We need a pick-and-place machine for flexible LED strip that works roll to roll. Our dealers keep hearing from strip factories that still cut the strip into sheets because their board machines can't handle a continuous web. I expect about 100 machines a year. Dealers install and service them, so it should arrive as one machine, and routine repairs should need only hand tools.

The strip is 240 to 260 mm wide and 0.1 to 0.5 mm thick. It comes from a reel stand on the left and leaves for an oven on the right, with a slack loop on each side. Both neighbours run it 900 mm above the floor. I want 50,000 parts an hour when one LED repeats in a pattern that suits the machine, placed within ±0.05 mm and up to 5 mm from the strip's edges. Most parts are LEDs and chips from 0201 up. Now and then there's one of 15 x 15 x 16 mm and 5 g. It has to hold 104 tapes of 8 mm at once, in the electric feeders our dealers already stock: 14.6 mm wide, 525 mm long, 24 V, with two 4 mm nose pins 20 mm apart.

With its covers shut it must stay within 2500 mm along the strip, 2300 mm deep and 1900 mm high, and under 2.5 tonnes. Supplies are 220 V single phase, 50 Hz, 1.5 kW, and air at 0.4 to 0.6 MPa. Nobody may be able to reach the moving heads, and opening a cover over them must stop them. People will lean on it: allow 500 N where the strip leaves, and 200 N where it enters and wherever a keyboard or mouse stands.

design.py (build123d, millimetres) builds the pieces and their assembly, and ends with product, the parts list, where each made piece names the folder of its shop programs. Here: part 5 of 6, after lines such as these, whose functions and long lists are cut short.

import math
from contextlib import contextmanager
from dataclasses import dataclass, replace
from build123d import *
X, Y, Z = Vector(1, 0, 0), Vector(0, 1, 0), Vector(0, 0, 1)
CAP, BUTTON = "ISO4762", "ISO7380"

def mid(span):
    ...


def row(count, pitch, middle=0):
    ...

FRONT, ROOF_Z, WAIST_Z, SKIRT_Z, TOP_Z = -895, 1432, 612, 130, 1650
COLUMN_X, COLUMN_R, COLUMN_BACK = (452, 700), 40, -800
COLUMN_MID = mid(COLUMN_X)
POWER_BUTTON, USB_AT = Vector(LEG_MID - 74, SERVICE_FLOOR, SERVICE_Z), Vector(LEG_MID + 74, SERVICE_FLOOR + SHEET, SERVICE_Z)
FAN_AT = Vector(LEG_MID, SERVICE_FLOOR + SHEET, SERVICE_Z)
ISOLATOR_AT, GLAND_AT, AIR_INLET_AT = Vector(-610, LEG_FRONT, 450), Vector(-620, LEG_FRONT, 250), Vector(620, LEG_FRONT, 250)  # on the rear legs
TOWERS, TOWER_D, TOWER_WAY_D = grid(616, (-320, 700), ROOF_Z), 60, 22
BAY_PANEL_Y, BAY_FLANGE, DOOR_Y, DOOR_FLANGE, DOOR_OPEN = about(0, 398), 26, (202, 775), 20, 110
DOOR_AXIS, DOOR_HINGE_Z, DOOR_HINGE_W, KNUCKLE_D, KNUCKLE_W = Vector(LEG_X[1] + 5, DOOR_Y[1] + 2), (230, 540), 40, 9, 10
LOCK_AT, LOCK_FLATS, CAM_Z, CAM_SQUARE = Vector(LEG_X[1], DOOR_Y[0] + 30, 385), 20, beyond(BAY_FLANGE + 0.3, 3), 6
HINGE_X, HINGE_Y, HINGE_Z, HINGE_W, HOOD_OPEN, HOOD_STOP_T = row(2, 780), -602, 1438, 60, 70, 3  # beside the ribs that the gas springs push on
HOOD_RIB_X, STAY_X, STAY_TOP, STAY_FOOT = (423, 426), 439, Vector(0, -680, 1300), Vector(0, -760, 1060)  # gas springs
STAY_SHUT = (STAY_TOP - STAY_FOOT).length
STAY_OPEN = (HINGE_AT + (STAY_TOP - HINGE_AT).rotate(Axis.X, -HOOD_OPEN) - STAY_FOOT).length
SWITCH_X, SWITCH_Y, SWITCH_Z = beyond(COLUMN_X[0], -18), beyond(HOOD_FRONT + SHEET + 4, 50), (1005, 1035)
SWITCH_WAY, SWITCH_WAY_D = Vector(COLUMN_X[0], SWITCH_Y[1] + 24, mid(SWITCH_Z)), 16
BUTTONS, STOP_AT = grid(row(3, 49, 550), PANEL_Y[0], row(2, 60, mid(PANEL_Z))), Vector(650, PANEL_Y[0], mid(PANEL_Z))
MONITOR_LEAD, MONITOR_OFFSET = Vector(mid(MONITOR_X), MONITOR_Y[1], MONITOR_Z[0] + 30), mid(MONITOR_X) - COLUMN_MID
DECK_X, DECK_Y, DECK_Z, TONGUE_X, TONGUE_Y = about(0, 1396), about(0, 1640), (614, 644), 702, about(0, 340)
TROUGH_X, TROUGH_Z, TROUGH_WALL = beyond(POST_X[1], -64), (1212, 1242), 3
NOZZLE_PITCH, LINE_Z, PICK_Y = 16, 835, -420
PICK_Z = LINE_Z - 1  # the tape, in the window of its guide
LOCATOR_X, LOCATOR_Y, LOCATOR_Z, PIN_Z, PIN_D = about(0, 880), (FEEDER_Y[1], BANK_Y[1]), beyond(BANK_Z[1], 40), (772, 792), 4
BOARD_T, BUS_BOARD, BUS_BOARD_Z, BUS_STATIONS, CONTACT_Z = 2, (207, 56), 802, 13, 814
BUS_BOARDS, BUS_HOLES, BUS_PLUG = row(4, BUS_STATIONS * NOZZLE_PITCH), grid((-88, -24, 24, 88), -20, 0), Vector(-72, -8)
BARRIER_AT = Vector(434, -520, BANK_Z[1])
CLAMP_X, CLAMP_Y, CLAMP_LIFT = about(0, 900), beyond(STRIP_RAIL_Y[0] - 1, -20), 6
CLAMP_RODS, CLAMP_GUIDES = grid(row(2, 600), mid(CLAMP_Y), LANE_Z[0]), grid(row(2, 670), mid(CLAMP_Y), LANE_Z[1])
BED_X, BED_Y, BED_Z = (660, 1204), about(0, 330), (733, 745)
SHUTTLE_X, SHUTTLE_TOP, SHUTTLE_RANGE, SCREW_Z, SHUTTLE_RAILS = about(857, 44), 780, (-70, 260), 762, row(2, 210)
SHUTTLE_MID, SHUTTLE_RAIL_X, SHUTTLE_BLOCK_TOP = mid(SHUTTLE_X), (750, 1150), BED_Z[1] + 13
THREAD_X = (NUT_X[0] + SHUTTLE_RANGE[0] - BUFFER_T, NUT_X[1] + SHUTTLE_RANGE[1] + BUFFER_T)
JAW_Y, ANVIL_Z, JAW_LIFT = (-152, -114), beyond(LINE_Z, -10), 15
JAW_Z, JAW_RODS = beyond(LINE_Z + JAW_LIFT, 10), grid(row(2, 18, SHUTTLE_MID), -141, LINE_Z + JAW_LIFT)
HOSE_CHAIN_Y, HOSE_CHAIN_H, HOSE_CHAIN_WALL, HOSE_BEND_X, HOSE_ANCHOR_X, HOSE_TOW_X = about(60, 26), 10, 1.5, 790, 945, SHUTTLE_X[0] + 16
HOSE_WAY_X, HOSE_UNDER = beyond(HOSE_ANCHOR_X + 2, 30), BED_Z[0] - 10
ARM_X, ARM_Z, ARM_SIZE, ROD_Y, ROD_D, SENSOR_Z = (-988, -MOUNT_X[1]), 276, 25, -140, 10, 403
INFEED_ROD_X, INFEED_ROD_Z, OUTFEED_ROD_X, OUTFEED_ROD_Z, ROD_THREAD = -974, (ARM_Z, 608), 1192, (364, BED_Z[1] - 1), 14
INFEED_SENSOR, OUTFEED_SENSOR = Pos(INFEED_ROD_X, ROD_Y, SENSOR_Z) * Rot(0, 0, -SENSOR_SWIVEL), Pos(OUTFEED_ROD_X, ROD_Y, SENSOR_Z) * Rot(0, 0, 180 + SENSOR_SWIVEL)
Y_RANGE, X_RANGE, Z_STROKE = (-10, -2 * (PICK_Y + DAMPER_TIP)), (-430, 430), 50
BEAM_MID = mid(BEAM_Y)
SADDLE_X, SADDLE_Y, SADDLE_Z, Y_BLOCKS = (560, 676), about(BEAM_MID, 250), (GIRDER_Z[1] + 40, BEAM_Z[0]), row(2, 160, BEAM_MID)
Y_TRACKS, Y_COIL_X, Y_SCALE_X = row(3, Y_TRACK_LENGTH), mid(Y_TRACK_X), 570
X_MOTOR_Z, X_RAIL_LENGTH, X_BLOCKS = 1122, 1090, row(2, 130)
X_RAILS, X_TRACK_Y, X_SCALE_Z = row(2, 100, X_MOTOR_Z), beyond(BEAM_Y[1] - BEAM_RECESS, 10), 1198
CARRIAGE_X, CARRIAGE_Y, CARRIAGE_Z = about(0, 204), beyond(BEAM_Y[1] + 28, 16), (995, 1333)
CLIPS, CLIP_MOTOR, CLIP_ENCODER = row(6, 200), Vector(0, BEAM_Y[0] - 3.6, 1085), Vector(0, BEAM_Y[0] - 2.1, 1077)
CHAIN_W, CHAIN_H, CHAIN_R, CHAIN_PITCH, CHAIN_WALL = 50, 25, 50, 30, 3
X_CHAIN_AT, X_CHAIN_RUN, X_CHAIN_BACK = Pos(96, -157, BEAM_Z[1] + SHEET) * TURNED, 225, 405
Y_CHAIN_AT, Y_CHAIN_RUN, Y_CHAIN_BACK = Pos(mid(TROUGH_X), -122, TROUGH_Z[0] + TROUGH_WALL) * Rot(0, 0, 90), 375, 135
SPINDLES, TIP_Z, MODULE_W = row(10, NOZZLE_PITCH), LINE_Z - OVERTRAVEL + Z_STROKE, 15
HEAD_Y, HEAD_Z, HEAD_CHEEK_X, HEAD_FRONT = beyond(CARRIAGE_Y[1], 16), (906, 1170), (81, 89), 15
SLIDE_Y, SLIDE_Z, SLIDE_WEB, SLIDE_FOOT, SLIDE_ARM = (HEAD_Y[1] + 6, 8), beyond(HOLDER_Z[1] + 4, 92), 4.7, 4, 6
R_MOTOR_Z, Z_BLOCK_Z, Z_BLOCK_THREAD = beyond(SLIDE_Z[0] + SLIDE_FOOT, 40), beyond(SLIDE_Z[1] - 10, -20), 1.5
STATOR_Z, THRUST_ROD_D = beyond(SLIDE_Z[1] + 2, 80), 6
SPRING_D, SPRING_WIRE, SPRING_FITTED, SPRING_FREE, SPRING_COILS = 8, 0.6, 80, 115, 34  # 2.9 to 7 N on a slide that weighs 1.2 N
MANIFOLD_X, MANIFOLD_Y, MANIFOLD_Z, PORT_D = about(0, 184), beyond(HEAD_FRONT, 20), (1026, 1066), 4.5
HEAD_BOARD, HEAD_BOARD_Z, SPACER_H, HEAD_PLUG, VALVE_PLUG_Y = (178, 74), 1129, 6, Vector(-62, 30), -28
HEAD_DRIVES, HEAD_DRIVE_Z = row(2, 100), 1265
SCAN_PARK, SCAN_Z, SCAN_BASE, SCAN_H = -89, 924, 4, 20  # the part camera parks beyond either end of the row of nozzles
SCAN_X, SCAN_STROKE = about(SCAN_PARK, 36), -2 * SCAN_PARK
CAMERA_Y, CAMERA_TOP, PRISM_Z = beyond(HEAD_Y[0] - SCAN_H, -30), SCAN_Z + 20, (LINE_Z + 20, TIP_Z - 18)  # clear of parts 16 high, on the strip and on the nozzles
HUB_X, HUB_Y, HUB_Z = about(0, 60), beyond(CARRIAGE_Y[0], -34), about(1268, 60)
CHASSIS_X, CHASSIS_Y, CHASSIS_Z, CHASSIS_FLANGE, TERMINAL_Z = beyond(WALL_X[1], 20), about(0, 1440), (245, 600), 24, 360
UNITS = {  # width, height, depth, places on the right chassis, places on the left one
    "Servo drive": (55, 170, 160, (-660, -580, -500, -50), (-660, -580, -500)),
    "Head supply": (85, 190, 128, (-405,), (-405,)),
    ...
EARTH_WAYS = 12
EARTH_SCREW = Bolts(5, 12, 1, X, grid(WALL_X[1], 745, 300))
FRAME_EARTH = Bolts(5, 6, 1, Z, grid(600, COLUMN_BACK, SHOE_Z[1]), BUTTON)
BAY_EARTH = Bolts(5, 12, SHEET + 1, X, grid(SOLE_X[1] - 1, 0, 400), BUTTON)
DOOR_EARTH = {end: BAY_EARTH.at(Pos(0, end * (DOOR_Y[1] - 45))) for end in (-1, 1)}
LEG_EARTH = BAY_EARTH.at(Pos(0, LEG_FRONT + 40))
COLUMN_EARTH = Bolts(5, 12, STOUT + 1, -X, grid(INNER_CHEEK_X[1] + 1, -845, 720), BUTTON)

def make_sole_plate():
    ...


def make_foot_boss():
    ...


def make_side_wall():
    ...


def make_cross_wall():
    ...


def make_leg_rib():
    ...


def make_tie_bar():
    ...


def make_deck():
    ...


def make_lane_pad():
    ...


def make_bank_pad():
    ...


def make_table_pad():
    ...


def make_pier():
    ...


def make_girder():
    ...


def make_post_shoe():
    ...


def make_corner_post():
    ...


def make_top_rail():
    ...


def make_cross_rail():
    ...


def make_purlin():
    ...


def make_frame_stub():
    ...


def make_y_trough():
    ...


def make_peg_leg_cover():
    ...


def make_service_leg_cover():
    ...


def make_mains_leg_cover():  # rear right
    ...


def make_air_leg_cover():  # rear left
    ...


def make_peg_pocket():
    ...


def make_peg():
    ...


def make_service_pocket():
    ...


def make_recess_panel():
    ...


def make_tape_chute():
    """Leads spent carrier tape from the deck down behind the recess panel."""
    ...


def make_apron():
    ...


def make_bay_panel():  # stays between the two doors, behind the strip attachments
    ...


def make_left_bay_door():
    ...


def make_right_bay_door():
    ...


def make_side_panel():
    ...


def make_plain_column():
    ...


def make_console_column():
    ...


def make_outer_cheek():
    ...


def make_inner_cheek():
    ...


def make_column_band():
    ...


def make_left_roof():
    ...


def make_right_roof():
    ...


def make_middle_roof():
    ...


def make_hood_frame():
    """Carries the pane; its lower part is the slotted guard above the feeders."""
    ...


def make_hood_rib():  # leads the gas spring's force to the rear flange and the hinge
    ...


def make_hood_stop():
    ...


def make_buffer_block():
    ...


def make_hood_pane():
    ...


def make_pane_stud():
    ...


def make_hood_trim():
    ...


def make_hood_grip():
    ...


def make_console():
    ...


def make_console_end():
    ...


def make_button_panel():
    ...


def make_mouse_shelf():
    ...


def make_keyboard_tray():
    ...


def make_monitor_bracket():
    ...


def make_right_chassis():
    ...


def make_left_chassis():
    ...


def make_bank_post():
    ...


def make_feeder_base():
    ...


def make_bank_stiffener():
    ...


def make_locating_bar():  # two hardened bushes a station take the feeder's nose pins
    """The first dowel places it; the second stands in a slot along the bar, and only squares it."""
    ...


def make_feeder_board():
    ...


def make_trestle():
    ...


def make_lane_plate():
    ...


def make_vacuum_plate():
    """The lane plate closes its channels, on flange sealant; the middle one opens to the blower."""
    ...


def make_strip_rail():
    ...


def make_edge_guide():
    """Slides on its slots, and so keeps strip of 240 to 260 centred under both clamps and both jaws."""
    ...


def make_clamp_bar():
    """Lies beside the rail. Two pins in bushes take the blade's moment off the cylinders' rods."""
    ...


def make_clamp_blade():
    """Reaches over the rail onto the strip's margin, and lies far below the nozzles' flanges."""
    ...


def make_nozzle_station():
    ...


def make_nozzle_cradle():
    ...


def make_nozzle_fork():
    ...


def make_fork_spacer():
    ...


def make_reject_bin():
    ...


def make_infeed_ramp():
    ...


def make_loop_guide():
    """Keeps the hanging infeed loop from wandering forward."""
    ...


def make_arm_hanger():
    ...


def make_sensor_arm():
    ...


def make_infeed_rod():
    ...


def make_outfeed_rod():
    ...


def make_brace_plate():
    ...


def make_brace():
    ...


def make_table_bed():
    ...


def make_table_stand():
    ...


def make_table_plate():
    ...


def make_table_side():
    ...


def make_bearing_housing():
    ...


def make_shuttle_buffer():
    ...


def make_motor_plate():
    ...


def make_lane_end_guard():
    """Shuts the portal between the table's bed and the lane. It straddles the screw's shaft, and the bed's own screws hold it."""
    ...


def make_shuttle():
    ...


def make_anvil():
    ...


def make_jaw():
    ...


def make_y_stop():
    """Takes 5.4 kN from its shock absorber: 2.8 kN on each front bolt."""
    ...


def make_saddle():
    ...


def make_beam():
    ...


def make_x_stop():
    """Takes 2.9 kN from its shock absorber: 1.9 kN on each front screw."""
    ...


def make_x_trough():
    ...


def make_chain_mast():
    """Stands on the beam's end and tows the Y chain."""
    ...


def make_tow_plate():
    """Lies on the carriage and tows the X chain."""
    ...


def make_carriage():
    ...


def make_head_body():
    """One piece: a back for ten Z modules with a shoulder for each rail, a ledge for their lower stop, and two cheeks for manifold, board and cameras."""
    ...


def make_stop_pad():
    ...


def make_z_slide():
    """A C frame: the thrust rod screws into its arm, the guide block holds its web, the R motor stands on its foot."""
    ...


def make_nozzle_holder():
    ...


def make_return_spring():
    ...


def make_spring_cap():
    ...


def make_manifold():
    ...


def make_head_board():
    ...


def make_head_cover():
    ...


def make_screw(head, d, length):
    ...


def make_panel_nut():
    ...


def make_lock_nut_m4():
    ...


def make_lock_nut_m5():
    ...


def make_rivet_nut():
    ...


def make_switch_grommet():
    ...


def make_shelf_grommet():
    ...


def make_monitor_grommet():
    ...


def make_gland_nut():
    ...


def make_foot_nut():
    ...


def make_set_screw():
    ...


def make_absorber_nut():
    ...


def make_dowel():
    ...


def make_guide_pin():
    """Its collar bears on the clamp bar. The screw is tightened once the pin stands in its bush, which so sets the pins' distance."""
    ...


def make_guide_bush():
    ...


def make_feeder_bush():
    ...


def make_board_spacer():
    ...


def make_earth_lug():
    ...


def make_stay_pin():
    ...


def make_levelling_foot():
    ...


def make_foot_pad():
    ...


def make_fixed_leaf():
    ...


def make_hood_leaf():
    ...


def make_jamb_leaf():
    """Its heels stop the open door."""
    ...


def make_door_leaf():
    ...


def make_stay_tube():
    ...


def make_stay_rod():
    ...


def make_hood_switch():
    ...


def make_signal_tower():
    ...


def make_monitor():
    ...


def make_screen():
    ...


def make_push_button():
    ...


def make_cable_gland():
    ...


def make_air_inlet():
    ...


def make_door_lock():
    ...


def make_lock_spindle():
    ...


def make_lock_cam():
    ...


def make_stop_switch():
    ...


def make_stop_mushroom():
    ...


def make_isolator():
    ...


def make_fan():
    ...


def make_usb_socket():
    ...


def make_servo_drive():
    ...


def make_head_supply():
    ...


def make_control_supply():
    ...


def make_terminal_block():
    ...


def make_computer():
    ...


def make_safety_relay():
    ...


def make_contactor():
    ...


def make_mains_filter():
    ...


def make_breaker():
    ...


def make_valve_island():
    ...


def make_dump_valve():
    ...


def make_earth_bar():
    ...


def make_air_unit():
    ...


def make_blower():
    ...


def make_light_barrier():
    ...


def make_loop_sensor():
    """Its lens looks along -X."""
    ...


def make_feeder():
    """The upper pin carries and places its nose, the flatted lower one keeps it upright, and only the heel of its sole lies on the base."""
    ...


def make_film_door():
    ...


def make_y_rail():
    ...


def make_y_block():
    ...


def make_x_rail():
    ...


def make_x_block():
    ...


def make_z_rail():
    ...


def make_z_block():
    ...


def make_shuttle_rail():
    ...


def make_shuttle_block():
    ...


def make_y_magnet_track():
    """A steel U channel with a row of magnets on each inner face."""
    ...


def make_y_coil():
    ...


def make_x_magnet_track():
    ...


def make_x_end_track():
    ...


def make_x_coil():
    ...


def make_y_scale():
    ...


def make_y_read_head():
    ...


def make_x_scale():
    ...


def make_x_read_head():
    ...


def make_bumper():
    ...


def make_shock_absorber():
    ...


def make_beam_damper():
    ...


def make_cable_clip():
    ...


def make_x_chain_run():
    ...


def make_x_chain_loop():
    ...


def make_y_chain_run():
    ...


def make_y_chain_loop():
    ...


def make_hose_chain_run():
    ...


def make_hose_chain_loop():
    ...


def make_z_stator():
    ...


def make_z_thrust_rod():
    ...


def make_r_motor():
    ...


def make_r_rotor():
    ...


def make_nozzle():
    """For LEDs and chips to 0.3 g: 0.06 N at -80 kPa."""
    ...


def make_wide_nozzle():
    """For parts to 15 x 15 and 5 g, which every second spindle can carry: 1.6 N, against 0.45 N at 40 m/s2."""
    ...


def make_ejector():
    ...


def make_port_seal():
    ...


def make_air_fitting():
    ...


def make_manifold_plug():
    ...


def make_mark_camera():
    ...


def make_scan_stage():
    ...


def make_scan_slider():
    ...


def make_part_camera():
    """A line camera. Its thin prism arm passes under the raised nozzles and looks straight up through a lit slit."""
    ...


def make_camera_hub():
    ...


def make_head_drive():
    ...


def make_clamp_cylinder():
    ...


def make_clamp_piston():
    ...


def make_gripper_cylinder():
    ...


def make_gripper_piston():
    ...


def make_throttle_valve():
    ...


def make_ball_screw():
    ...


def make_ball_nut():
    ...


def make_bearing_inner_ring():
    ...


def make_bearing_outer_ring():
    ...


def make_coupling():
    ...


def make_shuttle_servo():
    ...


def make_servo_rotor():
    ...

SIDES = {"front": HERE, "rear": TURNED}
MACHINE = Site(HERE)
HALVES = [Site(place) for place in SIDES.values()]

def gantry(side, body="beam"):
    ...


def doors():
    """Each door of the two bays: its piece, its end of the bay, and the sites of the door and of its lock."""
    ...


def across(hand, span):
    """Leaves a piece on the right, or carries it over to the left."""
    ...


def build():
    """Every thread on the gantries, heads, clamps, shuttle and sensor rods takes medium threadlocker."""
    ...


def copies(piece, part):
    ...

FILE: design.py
# ---------------------------------------------------------------- axes
def motion():
    joints, stops, loops, springs, drives, tools = [], [], [], [], [], []

    def joint(name, kind, on, site, at, axis, span=None, **more):
        joints.append({"name": name, "type": kind, "on": on, "moves": site.body, "at": site.point(at), "axis": site.way(axis), **({"range": list(span)} if span else {}), **more})

    def driven(name, kind, on, site, at, axis, span, by, rated, peak, speed, *meets):
        joint(name, kind, on, site, at, axis, span)
        drives.append({"joint": name, "by": by, "rated": rated, "peak": peak, "speed": speed, "brake": False})
        stops.extend({"joint": name, "at": end, "between": pair} for end, pair in zip(span, meets))

    driven("shuttle", "slide", "frame", MACHINE.at(body="shuttle"), (SHUTTLE_MID, 0, SCREW_Z), X, SHUTTLE_RANGE, ["Shuttle servo-1", "Servo rotor-1"], 180, 540, 500,
           ["Ball nut-1", "Shuttle buffer-1"], ["Ball nut-1", "Shuttle buffer-2"])
    joint("shuttle screw", "hinge", "frame", MACHINE.at(body="shuttle screw"), (THREAD_X[0], 0, SCREW_Z), X)
    for n, (side, half) in enumerate(zip(SIDES, HALVES), 1):
        beam, head, hood, first, second = gantry(side), gantry(side, "head"), half.at(body=f"{side} hood"), 2 * n - 1, 2 * n
        driven(f"{side} Y", "slide", "frame", beam, (0, BEAM_MID, SADDLE_Z[0]), Y, Y_RANGE, [f"Y magnet track-{3 * n - 2}", f"Y coil-{first}"], 580, 1800, 2000,  # both coils together
               [f"Saddle-{first}", f"Shock absorber-{first}"], [f"Beam damper-{first}", f"Beam damper-{5 - first}"])
        driven(f"{side} X", "slide", beam.body, head, (0, CARRIAGE_Y[0], X_MOTOR_Z), X, X_RANGE, [f"X magnet track-{n}", f"X coil-{n}"], 160, 520, 2000,
               [f"Carriage-{n}", f"Shock absorber-{4 + second}"], [f"Carriage-{n}", f"Shock absorber-{4 + first}"])
        stage = [f"Scan stage-{n}", f"Scan slider-{n}"]
        driven(f"{side} scan", "slide", head.body, gantry(side, "scanner"), (SCAN_PARK, CAMERA_Y[1], SCAN_Z), X, (0, SCAN_STROKE), stage, 10, 30, 1500, stage, stage)
        for k, x in enumerate(SPINDLES, 1):
            c, slide, spindle = k + len(SPINDLES) * (n - 1), gantry(side, f"slide {k}"), gantry(side, f"spindle {k}")
            driven(f"{side} Z{k}", "slide", head.body, slide, (x, 0, SLIDE_Z[1]), Z, (-Z_STROKE, 0), [f"Z stator-{c}", f"Z thrust rod-{c}"], 8, 24, 1200,
                   [f"Z block-{c}", f"Stop pad-{n}"], [f"Z slide-{c}", f"Z stator-{c}"])
            driven(f"{side} R{k}", "hinge", slide.body, spindle, (x, 0, R_MOTOR_Z[0]), Z, (-180, 180), [f"R motor-{c}", f"R rotor-{c}"], 0.01, 0.03, 1800)
            springs.append({"copy": f"Return spring-{c}", "from": [head.body, head.point(x, 0, STATOR_Z[1])], "to": [slide.body, head.point(x, 0, STATOR_Z[1] + SPRING_FITTED)]})
            tools.append({"on": f"Nozzle-{c}", "at": head.point(x, 0, TIP_Z), "payload_kg": 0.005})  # over 0.3 g, with a wide nozzle from the station
        driven(f"{side} clamp", "slide", "frame", half.at(body=f"{side} clamp"), CLAMP_RODS[0], Z, (-CLAMP_LIFT, 0), [f"Clamp cylinder-{first}", f"Clamp piston-{first}"], 185, 280, 100,
               [f"Clamp blade-{n}", "Vacuum plate-1"], [f"Clamp piston-{first}", f"Clamp cylinder-{first}"])  # both cylinders together, at 0.4 and 0.6 MPa
        driven(f"{side} jaw", "slide", "shuttle", MACHINE.at(body=f"{side} jaw"), (SHUTTLE_MID, half.point(JAW_RODS[0])[1], JAW_Z[0]), Z, (-JAW_LIFT, 0),
               [f"Gripper cylinder-{n}", f"Gripper piston-{n}"], 135, 205, 150, [f"Jaw-{n}", f"Anvil-{n}"], [f"Gripper piston-{n}", f"Gripper cylinder-{n}"])
        stay = [f"Stay tube-{first}", f"Stay rod-{first}"]
        joint(hood.body, "hinge", "frame", hood, (0, HINGE_Y, HINGE_Z), -X, (0, HOOD_OPEN), holds_by=stay)  # the gas, not friction, holds it up: 62 N m against 27
        stops += [{"joint": hood.body, "at": 0, "between": [f"Hood frame-{n}", f"Bumper-{first}"]}, {"joint": hood.body, "at": HOOD_OPEN, "between": [f"Hood frame-{n}", f"Hood stop-{n}"]}]
        for k, hand in enumerate((1, -1), 1):
            barrel, rod, offset = half.at(body=f"{side} stay tube {k}"), half.at(body=f"{side} stay rod {k}"), X * (hand * STAY_X)
            joint(rod.body, "hinge", "frame", rod, STAY_FOOT + offset, X)
            joint(barrel.body, "slide", rod.body, barrel, STAY_FOOT + offset, (STAY_TOP - STAY_FOOT).normalized(), (0, round(STAY_OPEN - STAY_SHUT, 2)))
            loops.append({"between": [barrel.body, hood.body], "at": half.point(STAY_TOP + offset), "axis": half.way(X)})
    for n, (piece, end, door, lock) in enumerate(doors(), 1):
        bay = (n + 1) // 2
        joint(door.body, "hinge", "frame", door, (DOOR_AXIS.X, end * DOOR_AXIS.Y, LOCK_AT.Z), Z * end, (0, DOOR_OPEN), after={lock.body: 90})
        joint(lock.body, "hinge", door.body, lock, (0, 0, 0), Z, (0, 90), holds_by=[f"Door lock-{n}", f"Lock spindle-{n}"])
        stops += [{"joint": door.body, "at": 0, "between": [f"{piece}-{bay}", f"Sole plate-{bay}"]}, {"joint": door.body, "at": DOOR_OPEN, "between": [f"Door leaf-{2 * n}", f"Jamb leaf-{2 * n}"]}]
    couples = [{"follows": "shuttle screw", "drive": "shuttle", "ratio": -36, "between": ["Ball screw-1", "Ball nut-1"], "unit": True}]  # 10 mm lead
    return {"joints": joints, "stops": stops, "loops": loops, "couples": couples, "springs": springs, "drives": drives, "tools": tools}


def show():
    """Each head picks ten parts, scans, turns and places them; then the shuttle draws the strip on."""
    def spindles(side, axis, value, which=range(1, 11)):
        return {f"{side} {axis}{k}": value for k in which}

    def both(name, value):
        return {f"{side} {name}": value for side in SIDES}

    odd, even, pick = range(1, 11, 2), range(2, 11, 2), PICK_Z - TIP_Z
    down = LINE_Z + 1 - TIP_Z  # an LED on the strip
    moves = [
        (1.0, {"front hood": HOOD_OPEN, **both("clamp", -CLAMP_LIFT), "front X": -256}),
        (0.25, spindles("front", "Z", pick)),
        (0.25, spindles("front", "Z", 0)),
        (0.8, {"front Y": 400, "front X": 200, "front scan": SCAN_STROKE, "rear X": 160, **spindles("front", "R", 180)}),
        (0.25, {**spindles("front", "Z", down, odd), **spindles("rear", "Z", pick)}),
        (0.25, {**spindles("front", "Z", 0, odd), **spindles("rear", "Z", 0)}),
        (0.25, {"front Y": 460, "front X": 120}),
        (0.25, spindles("front", "Z", down, even)),
        (0.25, spindles("front", "Z", 0, even)),
        (0.8, {"front Y": 0, "front X": 0, "front scan": 0, "rear Y": 420, "rear X": -280, "rear scan": SCAN_STROKE, **spindles("front", "R", 0), **spindles("rear", "R", -180)}),
        (0.25, spindles("rear", "Z", down)),
        (0.25, {**spindles("rear", "Z", 0), **both("jaw", -JAW_LIFT)}),
        (0.2, both("clamp", 0)),
        (0.8, {"shuttle": 250, "rear Y": 0, "rear X": 0, "rear scan": 0, **spindles("rear", "R", 0)}),
        (0.2, both("jaw", 0)),
        (0.9, {"shuttle": 0, "front hood": 0}),
    ]
    return [{"move": move, "seconds": seconds} for seconds, move in moves]


# ---------------------------------------------------------------- cables and tubes
POWER, SIGNAL, DATA, AIR, EARTH = "#e07818 plastic", "#55585c plastic", "#6a4fa3 plastic", "#3a7fd5 plastic", "#b5c926 plastic"
LOOM = {  # diameter, sheath, place across and up in the chains, the unit it leaves and which of them
    "near Y motor": (7, POWER, 8, 9, "Servo drive", 0),
    "far Y motor": (7, POWER, -8, 9, "Servo drive", 1),
    "X motor": (7, POWER, 0, 9, "Servo drive", 2),
    "near Y encoder": (4, DATA, -18.5, 17, "Servo drive", 0),
    "far Y encoder": (4, DATA, -14, 17, "Servo drive", 1),
    "X encoder": (4, DATA, -9.5, 17, "Servo drive", 2),
    "head power": (9, POWER, -16, 9, "Terminal block", 0),  # 48 V, 2 x 4 mm2
    "head control": (6, SIGNAL, -3.5, 17, "Terminal block", 0),  # 24 V and both channels of safe torque off
    "head bus": (5, DATA, 3.5, 17, "Terminal block", 0),
    "cameras": (6, DATA, 10, 17, "Computer", 0),  # to the hub on the head
    "head air": (6, AIR, 17, 17, "Air unit", 0),
}


def lead(d, finish, *runs):
    """A cable along corners, which it rounds. Each run is a site and points in its coordinates."""
    stations = [(site.body, Vector(site.point(p))) for site, *points in runs for p in points]
    legs = [b[1] - a[1] for a, b in zip(stations, stations[1:])]
    room = [leg.length * (0.98 if k in (0, len(legs) - 1) else 0.49) for k, leg in enumerate(legs)]
    through = [(*stations[0], legs[0])]
    for k, (body, corner) in enumerate(stations[1:-1]):
        before, after = legs[k].normalized(), legs[k + 1].normalized()
        setback = min(4.5 * d * math.tan(math.radians(before.get_angle(after)) / 2), room[k], room[k + 1])
        through += [(body, corner - before * setback, before)] + [(body, corner + after * setback, after)] * (setback > 0.01)
    through.append((*stations[-1], legs[-1]))
    return {"d": d, "finish": finish, "through": [[body, [round(v, 2) for v in at], [round(v, 3) for v in way.normalized()]] for body, at, way in through]}


def drop(name, k, x, z, which=0, aside=0):
    """From the terminals under a unit on chassis k down to the height z."""
    y = UNITS[name][3 + k][which] + aside
    return HALVES[k], (x, y, TERMINAL_Z), (x, y, z)


def rise(*where, **more):
    site, *points = drop(*where, **more)
    return site, *points[::-1]


def chained(fixed, towed, place, run, back, u, v):
    top, tip = 2 * CHAIN_R + CHAIN_H - v, run + CHAIN_R + CHAIN_H / 2 - v
    cut = 0.586 * (tip - run)
    return (fixed.at(place), (-back, u, v)), (towed.at(place), (tip - cut, u, v), (tip, u, v + cut), (tip, u, top - cut), (tip - cut, u, top), (0, u, top))


def gantry_looms(k, side):
    half, beam, head = HALVES[k], gantry(side), gantry(side, "head")
    for name, (d, finish, u, v, source, which) in LOOM.items():
        x, lane, riser, low = mid(TROUGH_X) - u, 640 - u, DECK_Y[0] + 2.5 - v, 290 - v
        floor, y_top, x_top, y = Y_CHAIN_AT.position.Z + v, Y_CHAIN_AT.position.Z + 2 * CHAIN_R + CHAIN_H - v, CARRIAGE_Z[1] - v, X_CHAIN_AT.position.Y - u
        under, aside = (506, 26) if source == "Air unit" else (560, u)
        if UNITS[source][3 + k]:
            start = [drop(source, k, under, 325, which, aside), (half, (lane, UNITS[source][3 + k][which] - 60, low))]
        else:
            start = [drop(source, 1 - k, under, 190, aside=aside + 8), (half, (-under, -120, 190), (lane, -120, 190), (lane, -320, low))]
        runs = [*start, (half, (lane, riser, low), (lane, riser, floor + 55), (lane, -765, floor + 55), (x, -700, floor)),
                *chained(beam.at(body="frame"), beam, Y_CHAIN_AT, Y_CHAIN_RUN, Y_CHAIN_BACK, u, v)]
        on_beam = {
            "near Y motor": [(x, -290, y_top), (590, -290, y_top), (590, -290, 1130), (Y_COIL_X, -290, 1080), (Y_COIL_X, -290, 1011), (Y_COIL_X, SADDLE_Y[0], 1011)],
            "far Y motor": [(x, -198, y_top), (600, -198, y_top), CLIP_MOTOR + X * 600, CLIP_MOTOR - X * 560, (-Y_COIL_X, -290, CLIP_MOTOR.Z), (-Y_COIL_X, -290, 1011), (-Y_COIL_X, SADDLE_Y[0], 1011)],
            "near Y encoder": [(x, -225, y_top), (540, -225, y_top), (540, -225, 1000), (540, BEAM_MID, 1000), (562.5, BEAM_MID, 1000)],
            "far Y encoder": [(x, -216, y_top), (590, -216, y_top), CLIP_ENCODER + X * 590, CLIP_ENCODER - X * 540, (-540, -225, CLIP_ENCODER.Z), (-540, -225, 1000), (-540, BEAM_MID, 1000), (-562.5, BEAM_MID, 1000)],
        }
        on_head = {
            "X motor": [(124, -58, x_top), (124, -58, 1144), (95, -58, 1144)],
            "X encoder": [(114, -70, x_top), (114, -70, X_SCALE_Z), (18, -70, X_SCALE_Z)],
            "head power": [(134, -14, x_top), (134, -14, 1252), (93, -14, 1252)],
            "head control": [(126, -26, x_top), (126, -26, 1262), (93, -26, 1262)],
            "head bus": [(118, -4, x_top), (118, -4, 1262), (93, -4, 1262)],
            "cameras": [(132, -79, x_top), (132, -79, 1280), (HUB_X[1], -79, 1280)],
            "head air": [(141, mid(MANIFOLD_Y), x_top), (141, mid(MANIFOLD_Y), mid(MANIFOLD_Z)), (MANIFOLD_X[1] + 14, mid(MANIFOLD_Y), mid(MANIFOLD_Z))],
        }
        if name in on_beam:
            runs.append((beam, *on_beam[name]))
        else:
            runs += [(beam, (x, y, y_top), (590 - v, y, y_top), (590 - v, y, X_CHAIN_AT.position.Z + v)),
                     *chained(beam, head, X_CHAIN_AT, X_CHAIN_RUN, X_CHAIN_BACK, u, v), (head, (on_head[name][0][0], y, x_top), *on_head[name])]
        yield lead(d, finish, *runs)


def head_leads(side):
    head, board, under = gantry(side, "head"), HEAD_FRONT + SPACER_H + BOARD_T, HEAD_DRIVE_Z - 46
    bight, outlet = SLIDE_Z[0], R_MOTOR_Z[1] - 8  # each R lead hangs in a loop of 170, of which the full stroke needs 120
    for k, x in enumerate(SPINDLES, 1):
        slide, union, (z_drive, r_drive) = gantry(side, f"slide {k}"), R_MOTOR_Z[1] + 9, (at + x / 2 for at in HEAD_DRIVES)
        yield lead(3, AIR, (head, (x, 55, 996), (x, 55, 935)), (slide, (x, 27, 935), (x, 27, union), (x, 13, union)))
        yield lead(4, SIGNAL, (head, (r_drive, 0, under), (r_drive, 0, 1200), (x + 5, 76, 1190), (x + 5, 76, bight)),
                   (slide, (x + 5, 40, bight), (x + 5, 40, outlet), (x + 5, MODULE_W / 2, outlet)))
        yield lead(4, POWER, (head, (z_drive, -22, under), (z_drive, -22, 1203), (x, -13, 1180), (x, -13, STATOR_Z[1])))
        yield lead(4, SIGNAL, (head, (x, board, HEAD_BOARD_Z + VALVE_PLUG_Y), (x, 50, HEAD_BOARD_Z + VALVE_PLUG_Y), (x, 50, 1080)))
    x, z = -HEAD_PLUG.X, HEAD_BOARD_Z + HEAD_PLUG.Y
    yield lead(4, SIGNAL, (head, (x, board, z), (x, 50, z), (x, 50, 1190), (88, -12, 1200), (88, -12, under)))
    for d, finish, y in ((7, SIGNAL, -22), (5, DATA, -8)):  # supply and bus, on from the R drive to the Z drive
        yield lead(d, finish, (head, *((x, y, HEAD_DRIVE_Z + up) for x, up in ((30, 46), (30, 80), (-30, 80), (-30, 46)))))
    for s in (1, -1):
        x = s * 109
        yield lead(4, DATA, (head, (s * HUB_X[1], -62, 1250), (x, -62, 1250), (x, -62, 1215), (x, -18, 1160), (x, 0, 1020), (x, 0, 986)))
    yield lead(4, SIGNAL, (head, (60, CARRIAGE_Y[1], mid(HUB_Z)), (60, mid(HUB_Y), mid(HUB_Z)), (HUB_X[1], mid(HUB_Y), mid(HUB_Z))))
    yield lead(4, POWER, (head, (-88, -8, under), (-88, -8, 1205), (-96, -8, 1180), (-96, -8, 1120), (-106, -23, 1080), (-106, -23, SCAN_Z), (-106, HEAD_Y[0], SCAN_Z)))
    x, y = -112, mid(CAMERA_Y)  # tied 40 beyond the middle of the carriage, so that its loop reaches both ends of the scan
    yield lead(4, DATA, (head, (HUB_X[0], -74, 1262), (x, -74, 1262), (x, -74, 1222), (x, -23, 1160), (x, -23, 1008), (x, y, 1008), (40, y, 1008), (40, y, 970)),
               (gantry(side, "scanner"), (SCAN_PARK, y, 970), (SCAN_PARK, y, CAMERA_TOP)))


def supply_leads():
    def link(d, finish, k, a, b, x, z, first=0, second=0, aside=0):
        return lead(d, finish, drop(a, k, x, z, first, aside), rise(b, k, x, z, second))

    def from_relay(k, name, x, which=0):
        over = [(MACHINE, (555, 60, 228), (-x, 60, 228))] if k else []
        return lead(4, SIGNAL, drop("Safety relay", 0, 555, 228), *over, rise(name, k, x, 228, which))

    gland, isolator = (Vector(HALVES[1].point(p)) for p in (GLAND_AT, ISOLATOR_AT))
    yield lead(12, "black rubber", (MACHINE, gland + Y * 90, gland - Y * 90, isolator - Y * 90, isolator - Y * 40))
    yield lead(9, POWER, (MACHINE, isolator - Y * 32 - X * 10, (525, 853, isolator.Z), (525, 853, 300)), rise("Breaker", 0, 525, 300))
    yield link(8, POWER, 0, "Breaker", "Mains filter", 482, 320)
    yield link(8, POWER, 0, "Mains filter", "Contactor", 498, 320, second=1)
    yield link(7, POWER, 0, "Contactor", "Contactor", 530, 325, 1, 0)
    yield link(8, POWER, 0, "Terminal block", "Contactor", 482, 300, aside=60)
    yield link(7, POWER, 0, "Terminal block", "Mains filter", 514, 280, aside=60)
    yield link(4, SIGNAL, 0, "Safety relay", "Contactor", 550, 335)
    yield link(4, SIGNAL, 0, "Safety relay", "Contactor", 542, 328, second=1)
    yield link(6, SIGNAL, 0, "Terminal block", "Safety relay", 570, 315, aside=60)
    yield link(7, POWER, 0, "Terminal block", "Computer", 530, 325, aside=60)
    yield link(7, DATA, 0, "Terminal block", "Computer", 545, 325, aside=60)
    for d, finish, y in ((9, POWER, -20), (7, DATA, 20)):
        yield lead(d, finish, drop("Terminal block", 0, 545, 205, aside=y), (MACHINE, (545, y, 205), (-545, y, 205)), rise("Terminal block", 1, 545, 205, aside=-y))
    for k, half in enumerate(HALVES):
        for n in range(len(UNITS["Servo drive"][3 + k])):
            yield link(8, POWER, k, "Terminal block", "Servo drive", 480 + 10 * n, 315, second=n, aside=-60)
            yield link(5, DATA, k, "Terminal block", "Servo drive", 480 + 10 * n, 300, 0, n, -45)
            yield from_relay(k, "Servo drive", 590, n)
        for name, x, d in (("Head supply", 525, 9), ("Control supply", 545, 7)):
            yield link(7, POWER, k, "Terminal block", name, x, 325, aside=-60)
            yield link(d, SIGNAL, k, "Terminal block", name, x + 10, 325, aside=-60)
    yield from_relay(1, "Dump valve", 525)
    yield link(5, SIGNAL, 1, "Terminal block", "Valve island", 485, 325, aside=60)
    site, port, below = drop("Air unit", 1, 476, 300)
    yield lead(4, SIGNAL, drop("Terminal block", 1, 476, 300, aside=60), (site, below, Vector(port) + Z * 85))

def earth_leads():
    """Each has a terminal of its own on an earth bar, and a stud of its own at its far end."""
    def terminal(k, n, low):
        (_, height, depth, *places), x = UNITS["Earth bar"], 515 + 5 * n
        y, z = places[k][0], TERMINAL_Z + (n + 0.5) * height / EARTH_WAYS
        return (CHASSIS_X[1] + depth + 10, y, z), (x, y, z), (x, y, low)

    def lug(stud, end=-1):
        at = stud.points[0]
        return Vector(at.X, -end * at.Y, at.Z - 7) + stud.out * 0.5

    low, shoe, gland = 170, FRAME_EARTH.points[0] + Z - Y * 7, Vector(HALVES[1].point(GLAND_AT))
    yield lead(4, EARTH, (MACHINE, *terminal(0, 0, gland.Z), (515, gland.Y - 60, gland.Z), gland - Y * 60))
    yield lead(4, EARTH, (MACHINE, *terminal(0, 1, 182), (520, 230, 182), (-520, 230, 182)), (HALVES[1], *terminal(1, 1, 182)[::-1]))
    for k, half in enumerate(HALVES):
        wall, bay = lug(EARTH_SCREW), lug(BAY_EARTH)
        ways = [[(525, wall.Y, low), (525, wall.Y, wall.Z), wall], [(668, bay.Y, low), (668, bay.Y, bay.Z), bay],
                [(608, -640, low), (608, -700, 262), (608, -834, 262), (608, -834, 690), shoe + Z * 39, shoe]]
        for end in (-1, 1):
            leg, column, rib = lug(LEG_EARTH, end), lug(COLUMN_EARTH, end), [(550, end * 700, low), (550, end * 750, 215)]
            ways += [[*rib, (550, leg.Y, 215), (670, leg.Y, 215), (670, leg.Y, leg.Z), leg], [*rib, (550, column.Y, 215), (466, column.Y, 300), (466, column.Y, column.Z), column]]
        for n, way in enumerate(ways, 2):
            yield lead(4, EARTH, (half, *terminal(k, n, low), *way))
        yield lead(4, EARTH, (half, *terminal(k, 9, low)), rise("Terminal block", k, 560, low, aside=40))
    for n, (_, end, door, _) in enumerate(doors()):
        at = lug(DOOR_EARTH[end])  # the lead hangs slack beside the hinge
        yield lead(4, EARTH, (door.at(body="frame"), *terminal(n // 2, 10 + n % 2, low), (662, end * 690, low), (662, end * 762, 200), (662, end * 762, 520)), (door, (662, at.Y, 520), (662, at.Y, at.Z), at))


def cabinet_leads():
    def up_column(k, end, n, z, source="Terminal block"):
        """From chassis k through a leg's rib and up inside that column."""
        x, y = 503 + 8 * (n % 2), end * (826 + 8 * (n // 2))
        return drop(source, k, x, 255 - 8 * (n // 2), aside=end * 30), (HALVES[k], (x, y, 255 - 8 * (n // 2)), (x, y, z))

    for k, half in enumerate(HALVES):
        end, column = 2 * k - 1, half.at(across(1 - 2 * k, COLUMN_X))
        backs = [b + Y * 34 for b in BUTTONS]
        screen = Vector(COLUMN_MID, MONITOR_LEAD.Y, MONITOR_LEAD.Z)
        for n, at, source in ((0, backs[0], "Terminal block"), (1, STOP_AT + Y * 42, "Terminal block"), (2, screen + Z * 4, "Terminal block"), (5, screen - Z * 4, "Computer")):
            yield lead(5, SIGNAL, *up_column(0, end, n, 1060, source), (column, (at.X, -850, at.Z - 50), (at.X, -850, at.Z), at))
        for a, b in zip(backs, backs[1:]):
            yield lead(4, SIGNAL, (column, a + X * 5, a + X * 5 + Y * 14, b - X * 5 + Y * 14, b - X * 5))
        tower = TOWERS[k]
        yield lead(5, SIGNAL, *up_column(0, end, 3, 1385), (MACHINE, (tower.X, end * 760, 1385), (tower.X, tower.Y, 1385), tower))
        for hand in (1, -1):
            y, z = SWITCH_WAY.Y + 2, SWITCH_WAY.Z
            yield lead(4, SIGNAL, *up_column((k + (hand < 0)) % 2, -hand, 4, z - 90),
                       (half, (hand * 490, y, z), (hand * mid(SWITCH_X), y, z), (hand * mid(SWITCH_X), SWITCH_Y[1], z)))
    for at, source in ((FAN_AT + Y * 25, "Terminal block"), (POWER_BUTTON + Y * 34, "Computer"), (USB_AT + Y * 14 - X * 17, "Computer")):
        yield lead(4, SIGNAL, drop(source, 0, 535, 232, aside=at.X / 10 - 60), (MACHINE, (535, -740, 232), (at.X, -740, at.Z), at))


def process_leads():
    def to_deck(k, source, y, x, z, aside=0):
        """Through a side wall's window and up through the deck."""
        return drop(source, k, 490, 220, aside=aside), (HALVES[k], (x, y, 220), (x, y, z))

    top, face = BUS_BOARD_Z + BUS_PLUG.Y, LOCATOR_Y[1] + BOARD_T
    for k, half in enumerate(HALVES):
        for n, board in enumerate(BUS_BOARDS):
            x, y = board - BUS_PLUG.X, -290 - 8 * n
            yield lead(7, SIGNAL, *to_deck(k, "Terminal block", -220, 290 + 10 * n, top, -35), (half, (290 + 10 * n, y, top), (x, y, top), (x, face, top)))
        for s in (1, -1):
            x, y, z = s * BARRIER_AT.X, BARRIER_AT.Y + 10, LOCATOR_Z[1] + 10
            yield lead(4, SIGNAL, *to_deck((k + (s < 0)) % 2, "Terminal block", -s * 240, 360, z, 10), (half, (x, -340, z), (x, y, z)))
        for n, rod in enumerate(CLAMP_RODS):
            for port in (-8, -34):
                at = Vector(half.point(rod + Y * 18 + Z * port))
                y = at.Y / 2 + port / 3
                yield lead(4, AIR, drop("Valve island", 1, 500, 196, aside=20 * k + 10 * n + port), (MACHINE, (-400, -150, 196), (at.X, y, 196), (at.X, y, at.Z), at))
        for n in (0, 1):  # under the table's bed, up through it, and along the hose chain to a jaw
            y, side, x = row(4, 4.5, mid(HOSE_CHAIN_Y))[2 * k + n], (1 - 2 * k) * JAW_Y[1], SHUTTLE_X[1] - 12 + 6 * n
            low, high, turn, bend = BED_Z[1] + HOSE_CHAIN_H / 2, SHUTTLE_TOP + HOSE_CHAIN_H / 2, HOSE_WAY_X[1] - 8, HOSE_BEND_X - 17
            yield lead(4, AIR, drop("Valve island", 1, 515, 186, aside=35 + 10 * k),
                       (MACHINE, (-400, -180, 186), (370, y, 186), (370, y, HOSE_UNDER), (turn, y, HOSE_UNDER), (turn, y, low), (HOSE_ANCHOR_X, y, low)),
                       (MACHINE.at(body="shuttle"), (bend, y, low), (bend, y, high), (x, y, high), (x, side, high + 3 + 22 * n)))
    yield lead(12, AIR, (HALVES[1], AIR_INLET_AT + Y * 26, (620, -815, 250), (660, -740, 250), (660, 354, 250)), rise("Air unit", 1, 506, 250, aside=-26))
    yield lead(6, AIR, drop("Air unit", 1, 496, 320, aside=26), rise("Dump valve", 1, 496, 320, aside=12))
    yield lead(6, AIR, drop("Dump valve", 1, 496, 320, aside=-12), rise("Valve island", 1, 496, 320, aside=48))
    yield lead(6, AIR, drop("Air unit", 1, 492, 215, aside=-26), (HALVES[1], (492, 225, 205), (400, 225, 195), (400, 225, SKIRT_Z)))  # condensate, out under the machine
    yield lead(6, POWER, *to_deck(1, "Terminal block", 0, 280, 715, 70), (MACHINE, (-40, 0, 715)))
    for d, finish, x in ((6, POWER, 610), (5, DATA, 575)):
        yield lead(d, finish, drop("Servo drive", 0, x, 220, 3), (MACHINE, (x - 260, 0, 220), (x - 260, 0, 695), (x, 0, 695), (x, 0, SCREW_Z - 20)))
    y, outfeed, infeed = ROD_Y + 19, MACHINE.at(OUTFEED_SENSOR), MACHINE.at(INFEED_SENSOR)
    yield lead(4, SIGNAL, *to_deck(0, "Terminal block", -100, 340, 750, 50),
               (MACHINE, (560, -100, 750), (640, -175, 726), (740, -175, 726), (790, y, 730), (OUTFEED_ROD_X + 4, y, 730)), (outfeed, (-12, -17, 0), (-6, -10, 0)))
    yield lead(4, SIGNAL, *to_deck(1, "Terminal block", 80, 340, 700, 50),
               (MACHINE, (-560, -80, 700), (-640, -80, DECK_Z[1] + 5), (-720, -80, DECK_Z[1] + 5), (-720, -80, ARM_Z), (-760, y, ARM_Z), (INFEED_ROD_X - 4, y, ARM_Z)), (infeed, (-12, 17, 0), (-6, 10, 0)))


def flows():
    """Supply air, from each manifold's fitting to the port of its farthest ejector."""
    y, z = mid(MANIFOLD_Y), mid(MANIFOLD_Z)
    return [{"of": "air", "bar": 6, "bore": 2, "in": gantry(side).point(MANIFOLD_X[1], y, z), "out": gantry(side).point(SPINDLES[0], y + 3, z)} for side in SIDES]


def cables():
    """Sheathed multi-core leads."""
    return [*supply_leads(), *earth_leads(), *cabinet_leads(), *process_leads(), *(c for k, side in enumerate(SIDES) for c in (*gantry_looms(k, side), *head_leads(side)))]


if __name__ == "__main__":
    build()
    assembly = Compound(children=[
        *copies("Sole plate", make_sole_plate()),  # Sole plate
        *copies("Side wall", make_side_wall()),  # Side wall
        *copies("Cross wall", make_cross_wall()),  # Cross wall
        *copies("Tie bar", make_tie_bar()),  # Tie bar
        *copies("Leg rib", make_leg_rib()),  # Leg rib
        *copies("Foot boss", make_foot_boss()),  # Foot boss
        *copies("Deck", make_deck()),  # Deck
        *copies("Lane pad", make_lane_pad()),  # Lane pad
        *copies("Table pad", make_table_pad()),  # Table pad
        *copies("Bank pad", make_bank_pad()),  # Bank pad
        *copies("Pier", make_pier()),  # Pier
        *copies("Girder", make_girder()),  # Girder
        *copies("Levelling foot", make_levelling_foot()),  # Levelling foot
        *copies("Foot pad", make_foot_pad()),  # Foot pad
        *copies("Foot nut", make_foot_nut()),  # Foot nut
        *copies("Right chassis", make_right_chassis()),  # Right chassis
        *copies("Rivet nut", make_rivet_nut()),  # Rivet nut
        *copies("Servo drive", make_servo_drive()),  # Servo drive
        *copies("Head supply", make_head_supply()),  # Head supply
        *copies("Control supply", make_control_supply()),  # Control supply
        *copies("Terminal block", make_terminal_block()),  # Terminal block
        *copies("Computer", make_computer()),  # Computer
        *copies("Safety relay", make_safety_relay()),  # Safety relay
        *copies("Contactor", make_contactor()),  # Contactor
        *copies("Mains filter", make_mains_filter()),  # Mains filter
        *copies("Breaker", make_breaker()),  # Breaker
        *copies("Earth lug", make_earth_lug()),  # Earth lug
        *copies("Left chassis", make_left_chassis()),  # Left chassis
        *copies("Valve island", make_valve_island()),  # Valve island
        *copies("Dump valve", make_dump_valve()),  # Dump valve
        *copies("Earth bar", make_earth_bar()),  # Earth bar
        *copies("Air unit", make_air_unit()),  # Air unit
        *copies("Lane plate", make_lane_plate()),  # Lane plate
        *copies("Vacuum plate", make_vacuum_plate()),  # Vacuum plate
        *copies("Strip rail", make_strip_rail()),  # Strip rail
        *copies("Nozzle station", make_nozzle_station()),  # Nozzle station
        *copies("Reject bin", make_reject_bin()),  # Reject bin
        *copies("Nozzle cradle", make_nozzle_cradle()),  # Nozzle cradle
        *copies("Fork spacer", make_fork_spacer()),  # Fork spacer
        *copies("Nozzle fork", make_nozzle_fork()),  # Nozzle fork
        *copies("Trestle", make_trestle()),  # Trestle
        *copies("Clamp cylinder", make_clamp_cylinder()),  # Clamp cylinder
        *copies("Clamp piston", make_clamp_piston()),  # Clamp piston
        *copies("Clamp bar", make_clamp_bar()),  # Clamp bar
        *copies("Guide bush", make_guide_bush()),  # Guide bush
        *copies("Guide pin", make_guide_pin()),  # Guide pin
        *copies("Clamp blade", make_clamp_blade()),  # Clamp blade
        *copies("Wide nozzle", make_wide_nozzle()),  # Wide nozzle
        *copies("Edge guide", make_edge_guide()),  # Edge guide
        *copies("Blower", make_blower()),  # Blower
        *copies("Infeed ramp", make_infeed_ramp()),  # Infeed ramp
        *copies("Loop guide", make_loop_guide()),  # Loop guide
        *copies("Brace plate", make_brace_plate()),  # Brace plate
        *copies("Brace", make_brace()),  # Brace
        *copies("Table bed", make_table_bed()),  # Table bed
        *copies("Shuttle rail", make_shuttle_rail()),  # Shuttle rail
        *copies("Shuttle block", make_shuttle_block()),  # Shuttle block
        *copies("Ball screw", make_ball_screw()),  # Ball screw
        *copies("Ball nut", make_ball_nut()),  # Ball nut
        *copies("Shuttle", make_shuttle()),  # Shuttle
        *copies("Bearing housing", make_bearing_housing()),  # Bearing housing
        *copies("Bearing outer ring", make_bearing_outer_ring()),  # Bearing outer ring
        *copies("Bearing inner ring", make_bearing_inner_ring()),  # Bearing inner ring
        *copies("Shuttle buffer", make_shuttle_buffer()),  # Shuttle buffer
        *copies("Coupling", make_coupling()),  # Coupling
        *copies("Motor plate", make_motor_plate()),  # Motor plate
        *copies("Shuttle servo", make_shuttle_servo()),  # Shuttle servo
        *copies("Servo rotor", make_servo_rotor()),  # Servo rotor
        *copies("Set screw", make_set_screw()),  # Set screw
        *copies("Gripper cylinder", make_gripper_cylinder()),  # Gripper cylinder
        *copies("Gripper piston", make_gripper_piston()),  # Gripper piston
        *copies("Throttle valve", make_throttle_valve()),  # Throttle valve
        *copies("Anvil", make_anvil()),  # Anvil
        *copies("Jaw", make_jaw()),  # Jaw
        *copies("Hose chain run", make_hose_chain_run()),  # Hose chain run
        *copies("Hose chain loop", make_hose_chain_loop()),  # Hose chain loop
        *copies("Lane end guard", make_lane_end_guard()),  # Lane end guard
        *copies("Table plate", make_table_plate()),  # Table plate
        *copies("Table stand", make_table_stand()),  # Table stand
        *copies("Table side", make_table_side()),  # Table side
        *copies("Bank post", make_bank_post()),  # Bank post
        *copies("Bank stiffener", make_bank_stiffener()),  # Bank stiffener
        *copies("Feeder base", make_feeder_base()),  # Feeder base
        *copies("Locating bar", make_locating_bar()),  # Locating bar
        *copies("Feeder bush", make_feeder_bush()),  # Feeder bush
        *copies("Feeder board", make_feeder_board()),  # Feeder board
        *copies("Light barrier", make_light_barrier()),  # Light barrier
        *copies("Y rail", make_y_rail()),  # Y rail
        *copies("Y magnet track", make_y_magnet_track()),  # Y magnet track
        *copies("Y scale", make_y_scale()),  # Y scale
        *copies("Y block", make_y_block()),  # Y block
        *copies("Y coil", make_y_coil()),  # Y coil
        *copies("Saddle", make_saddle()),  # Saddle
        *copies("Y read head", make_y_read_head()),  # Y read head
        *copies("Beam damper", make_beam_damper()),  # Beam damper
        *copies("Y stop", make_y_stop()),  # Y stop
        *copies("Shock absorber", make_shock_absorber()),  # Shock absorber
        *copies("Absorber nut", make_absorber_nut()),  # Absorber nut
        *copies("Bumper", make_bumper()),  # Bumper
        *copies("Beam", make_beam()),  # Beam
        *copies("X rail", make_x_rail()),  # X rail
        *copies("X magnet track", make_x_magnet_track()),  # X magnet track
        *copies("X end track", make_x_end_track()),  # X end track
        *copies("X scale", make_x_scale()),  # X scale
        *copies("X block", make_x_block()),  # X block
        *copies("X coil", make_x_coil()),  # X coil
        *copies("Carriage", make_carriage()),  # Carriage
        *copies("X read head", make_x_read_head()),  # X read head
        *copies("Dowel", make_dowel()),  # Dowel
        *copies("X stop", make_x_stop()),  # X stop
        *copies("Cable clip", make_cable_clip()),  # Cable clip
        *copies("Camera hub", make_camera_hub()),  # Camera hub
        *copies("Head body", make_head_body()),  # Head body
        *copies("Stop pad", make_stop_pad()),  # Stop pad
        *copies("Z rail", make_z_rail()),  # Z rail
        *copies("Z block", make_z_block()),  # Z block
        *copies("Z slide", make_z_slide()),  # Z slide
        *copies("R motor", make_r_motor()),  # R motor
        *copies("R rotor", make_r_rotor()),  # R rotor
        *copies("Z stator", make_z_stator()),  # Z stator
        *copies("Z thrust rod", make_z_thrust_rod()),  # Z thrust rod
        *copies("Return spring", make_return_spring()),  # Return spring
        *copies("Spring cap", make_spring_cap()),  # Spring cap
        *copies("Nozzle holder", make_nozzle_holder()),  # Nozzle holder
        *copies("Nozzle", make_nozzle()),  # Nozzle
        *copies("Manifold", make_manifold()),  # Manifold
        *copies("Air fitting", make_air_fitting()),  # Air fitting
        *copies("Manifold plug", make_manifold_plug()),  # Manifold plug
        *copies("Port seal", make_port_seal()),  # Port seal
        *copies("Ejector", make_ejector()),  # Ejector
        *copies("Board spacer", make_board_spacer()),  # Board spacer
        *copies("Head board", make_head_board()),  # Head board
        *copies("Mark camera", make_mark_camera()),  # Mark camera
        *copies("Scan stage", make_scan_stage()),  # Scan stage
        *copies("Scan slider", make_scan_slider()),  # Scan slider
        *copies("Part camera", make_part_camera()),  # Part camera
        *copies("Head drive", make_head_drive()),  # Head drive
        *copies("Head cover", make_head_cover()),  # Head cover
        *copies("X trough", make_x_trough()),  # X trough
        *copies("X chain run", make_x_chain_run()),  # X chain run
        *copies("X chain loop", make_x_chain_loop()),  # X chain loop
        *copies("Tow plate", make_tow_plate()),  # Tow plate
        *copies("Lock nut M4", make_lock_nut_m4()),  # Lock nut M4
        *copies("Top rail", make_top_rail()),  # Top rail
        *copies("Cross rail", make_cross_rail()),  # Cross rail
        *copies("Frame stub", make_frame_stub()),  # Frame stub
        *copies("Corner post", make_corner_post()),  # Corner post
        *copies("Post shoe", make_post_shoe()),  # Post shoe
        *copies("Purlin", make_purlin()),  # Purlin
        *copies("Y trough", make_y_trough()),  # Y trough
        *copies("Y chain run", make_y_chain_run()),  # Y chain run
        *copies("Y chain loop", make_y_chain_loop()),  # Y chain loop
        *copies("Chain mast", make_chain_mast()),  # Chain mast
        *copies("Tape chute", make_tape_chute()),  # Tape chute
        *copies("Recess panel", make_recess_panel()),  # Recess panel
        *copies("Peg leg cover", make_peg_leg_cover()),  # Peg leg cover
        *copies("Peg pocket", make_peg_pocket()),  # Peg pocket
        *copies("Peg", make_peg()),  # Peg
        *copies("Lock nut M5", make_lock_nut_m5()),  # Lock nut M5
        *copies("Service leg cover", make_service_leg_cover()),  # Service leg cover
        *copies("Service pocket", make_service_pocket()),  # Service pocket
        *copies("Push button", make_push_button()),  # Push button
        *copies("Panel nut", make_panel_nut()),  # Panel nut
        *copies("Fan", make_fan()),  # Fan
        *copies("USB socket", make_usb_socket()),  # USB socket
        *copies("Mains leg cover", make_mains_leg_cover()),  # Mains leg cover
        *copies("Isolator", make_isolator()),  # Isolator
        *copies("Cable gland", make_cable_gland()),  # Cable gland
        *copies("Gland nut", make_gland_nut()),  # Gland nut
        *copies("Air leg cover", make_air_leg_cover()),  # Air leg cover
        *copies("Air inlet", make_air_inlet()),  # Air inlet
        *copies("Apron", make_apron()),  # Apron
        *copies("Bay panel", make_bay_panel()),  # Bay panel
        *copies("Left bay door", make_left_bay_door()),  # Left bay door
        *copies("Right bay door", make_right_bay_door()),  # Right bay door
        *copies("Door lock", make_door_lock()),  # Door lock
        *copies("Lock spindle", make_lock_spindle()),  # Lock spindle
        *copies("Lock cam", make_lock_cam()),  # Lock cam
        *copies("Jamb leaf", make_jamb_leaf()),  # Jamb leaf
        *copies("Door leaf", make_door_leaf()),  # Door leaf
        *copies("Console column", make_console_column()),  # Console column
        *copies("Outer cheek", make_outer_cheek()),  # Outer cheek
        *copies("Inner cheek", make_inner_cheek()),  # Inner cheek
        *copies("Console", make_console()),  # Console
        *copies("Console end", make_console_end()),  # Console end
        *copies("Monitor grommet", make_monitor_grommet()),  # Monitor grommet
        *copies("Switch grommet", make_switch_grommet()),  # Switch grommet
        *copies("Buffer block", make_buffer_block()),  # Buffer block
        *copies("Column band", make_column_band()),  # Column band
        *copies("Hood switch", make_hood_switch()),  # Hood switch
        *copies("Button panel", make_button_panel()),  # Button panel
        *copies("Stop switch", make_stop_switch()),  # Stop switch
        *copies("Stop mushroom", make_stop_mushroom()),  # Stop mushroom
        *copies("Mouse shelf", make_mouse_shelf()),  # Mouse shelf
        *copies("Shelf grommet", make_shelf_grommet()),  # Shelf grommet
        *copies("Keyboard tray", make_keyboard_tray()),  # Keyboard tray
        *copies("Monitor", make_monitor()),  # Monitor
        *copies("Screen", make_screen()),  # Screen
        *copies("Monitor bracket", make_monitor_bracket()),  # Monitor bracket
        *copies("Plain column", make_plain_column()),  # Plain column
        *copies("Hood frame", make_hood_frame()),  # Hood frame
        *copies("Hood rib", make_hood_rib()),  # Hood rib
        *copies("Hood pane", make_hood_pane()),  # Hood pane
        *copies("Pane stud", make_pane_stud()),  # Pane stud
        *copies("Hood trim", make_hood_trim()),  # Hood trim
        *copies("Hood grip", make_hood_grip()),  # Hood grip
        *copies("Fixed leaf", make_fixed_leaf()),  # Fixed leaf
        *copies("Hood leaf", make_hood_leaf()),  # Hood leaf
        *copies("Stay tube", make_stay_tube()),  # Stay tube
        *copies("Stay rod", make_stay_rod()),  # Stay rod
        *copies("Stay pin", make_stay_pin()),  # Stay pin
        *copies("Right roof", make_right_roof()),  # Right roof
        *copies("Side panel", make_side_panel()),  # Side panel
        *copies("Left roof", make_left_roof()),  # Left roof
        *copies("Middle roof", make_middle_roof()),  # Middle roof
        *copies("Hood stop", make_hood_stop()),  # Hood stop
        *copies("Signal tower", make_signal_tower()),  # Signal tower
        *copies("Arm hanger", make_arm_hanger()),  # Arm hanger
        *copies("Sensor arm", make_sensor_arm()),  # Sensor arm
        *copies("Infeed rod", make_infeed_rod()),  # Infeed rod
        *copies("Loop sensor", make_loop_sensor()),  # Loop sensor
        *copies("Outfeed rod", make_outfeed_rod()),  # Outfeed rod
        *copies("Feeder", make_feeder()),  # Feeder
        *copies("Film door", make_film_door()),  # Film door
        *copies("Button screw M3x6", make_screw(BUTTON, 3, 6)),  # Button screw M3x6
        *copies("Button screw M4x8", make_screw(BUTTON, 4, 8)),  # Button screw M4x8
        *copies("Button screw M4x10", make_screw(BUTTON, 4, 10)),  # Button screw M4x10
        *copies("Button screw M4x12", make_screw(BUTTON, 4, 12)),  # Button screw M4x12
        *copies("Button screw M4x16", make_screw(BUTTON, 4, 16)),  # Button screw M4x16
        *copies("Button screw M4x35", make_screw(BUTTON, 4, 35)),  # Button screw M4x35
        *copies("Button screw M5x6", make_screw(BUTTON, 5, 6)),  # Button screw M5x6
        *copies("Button screw M5x12", make_screw(BUTTON, 5, 12)),  # Button screw M5x12
        *copies("Cap screw M2x6", make_screw(CAP, 2, 6)),  # Cap screw M2x6
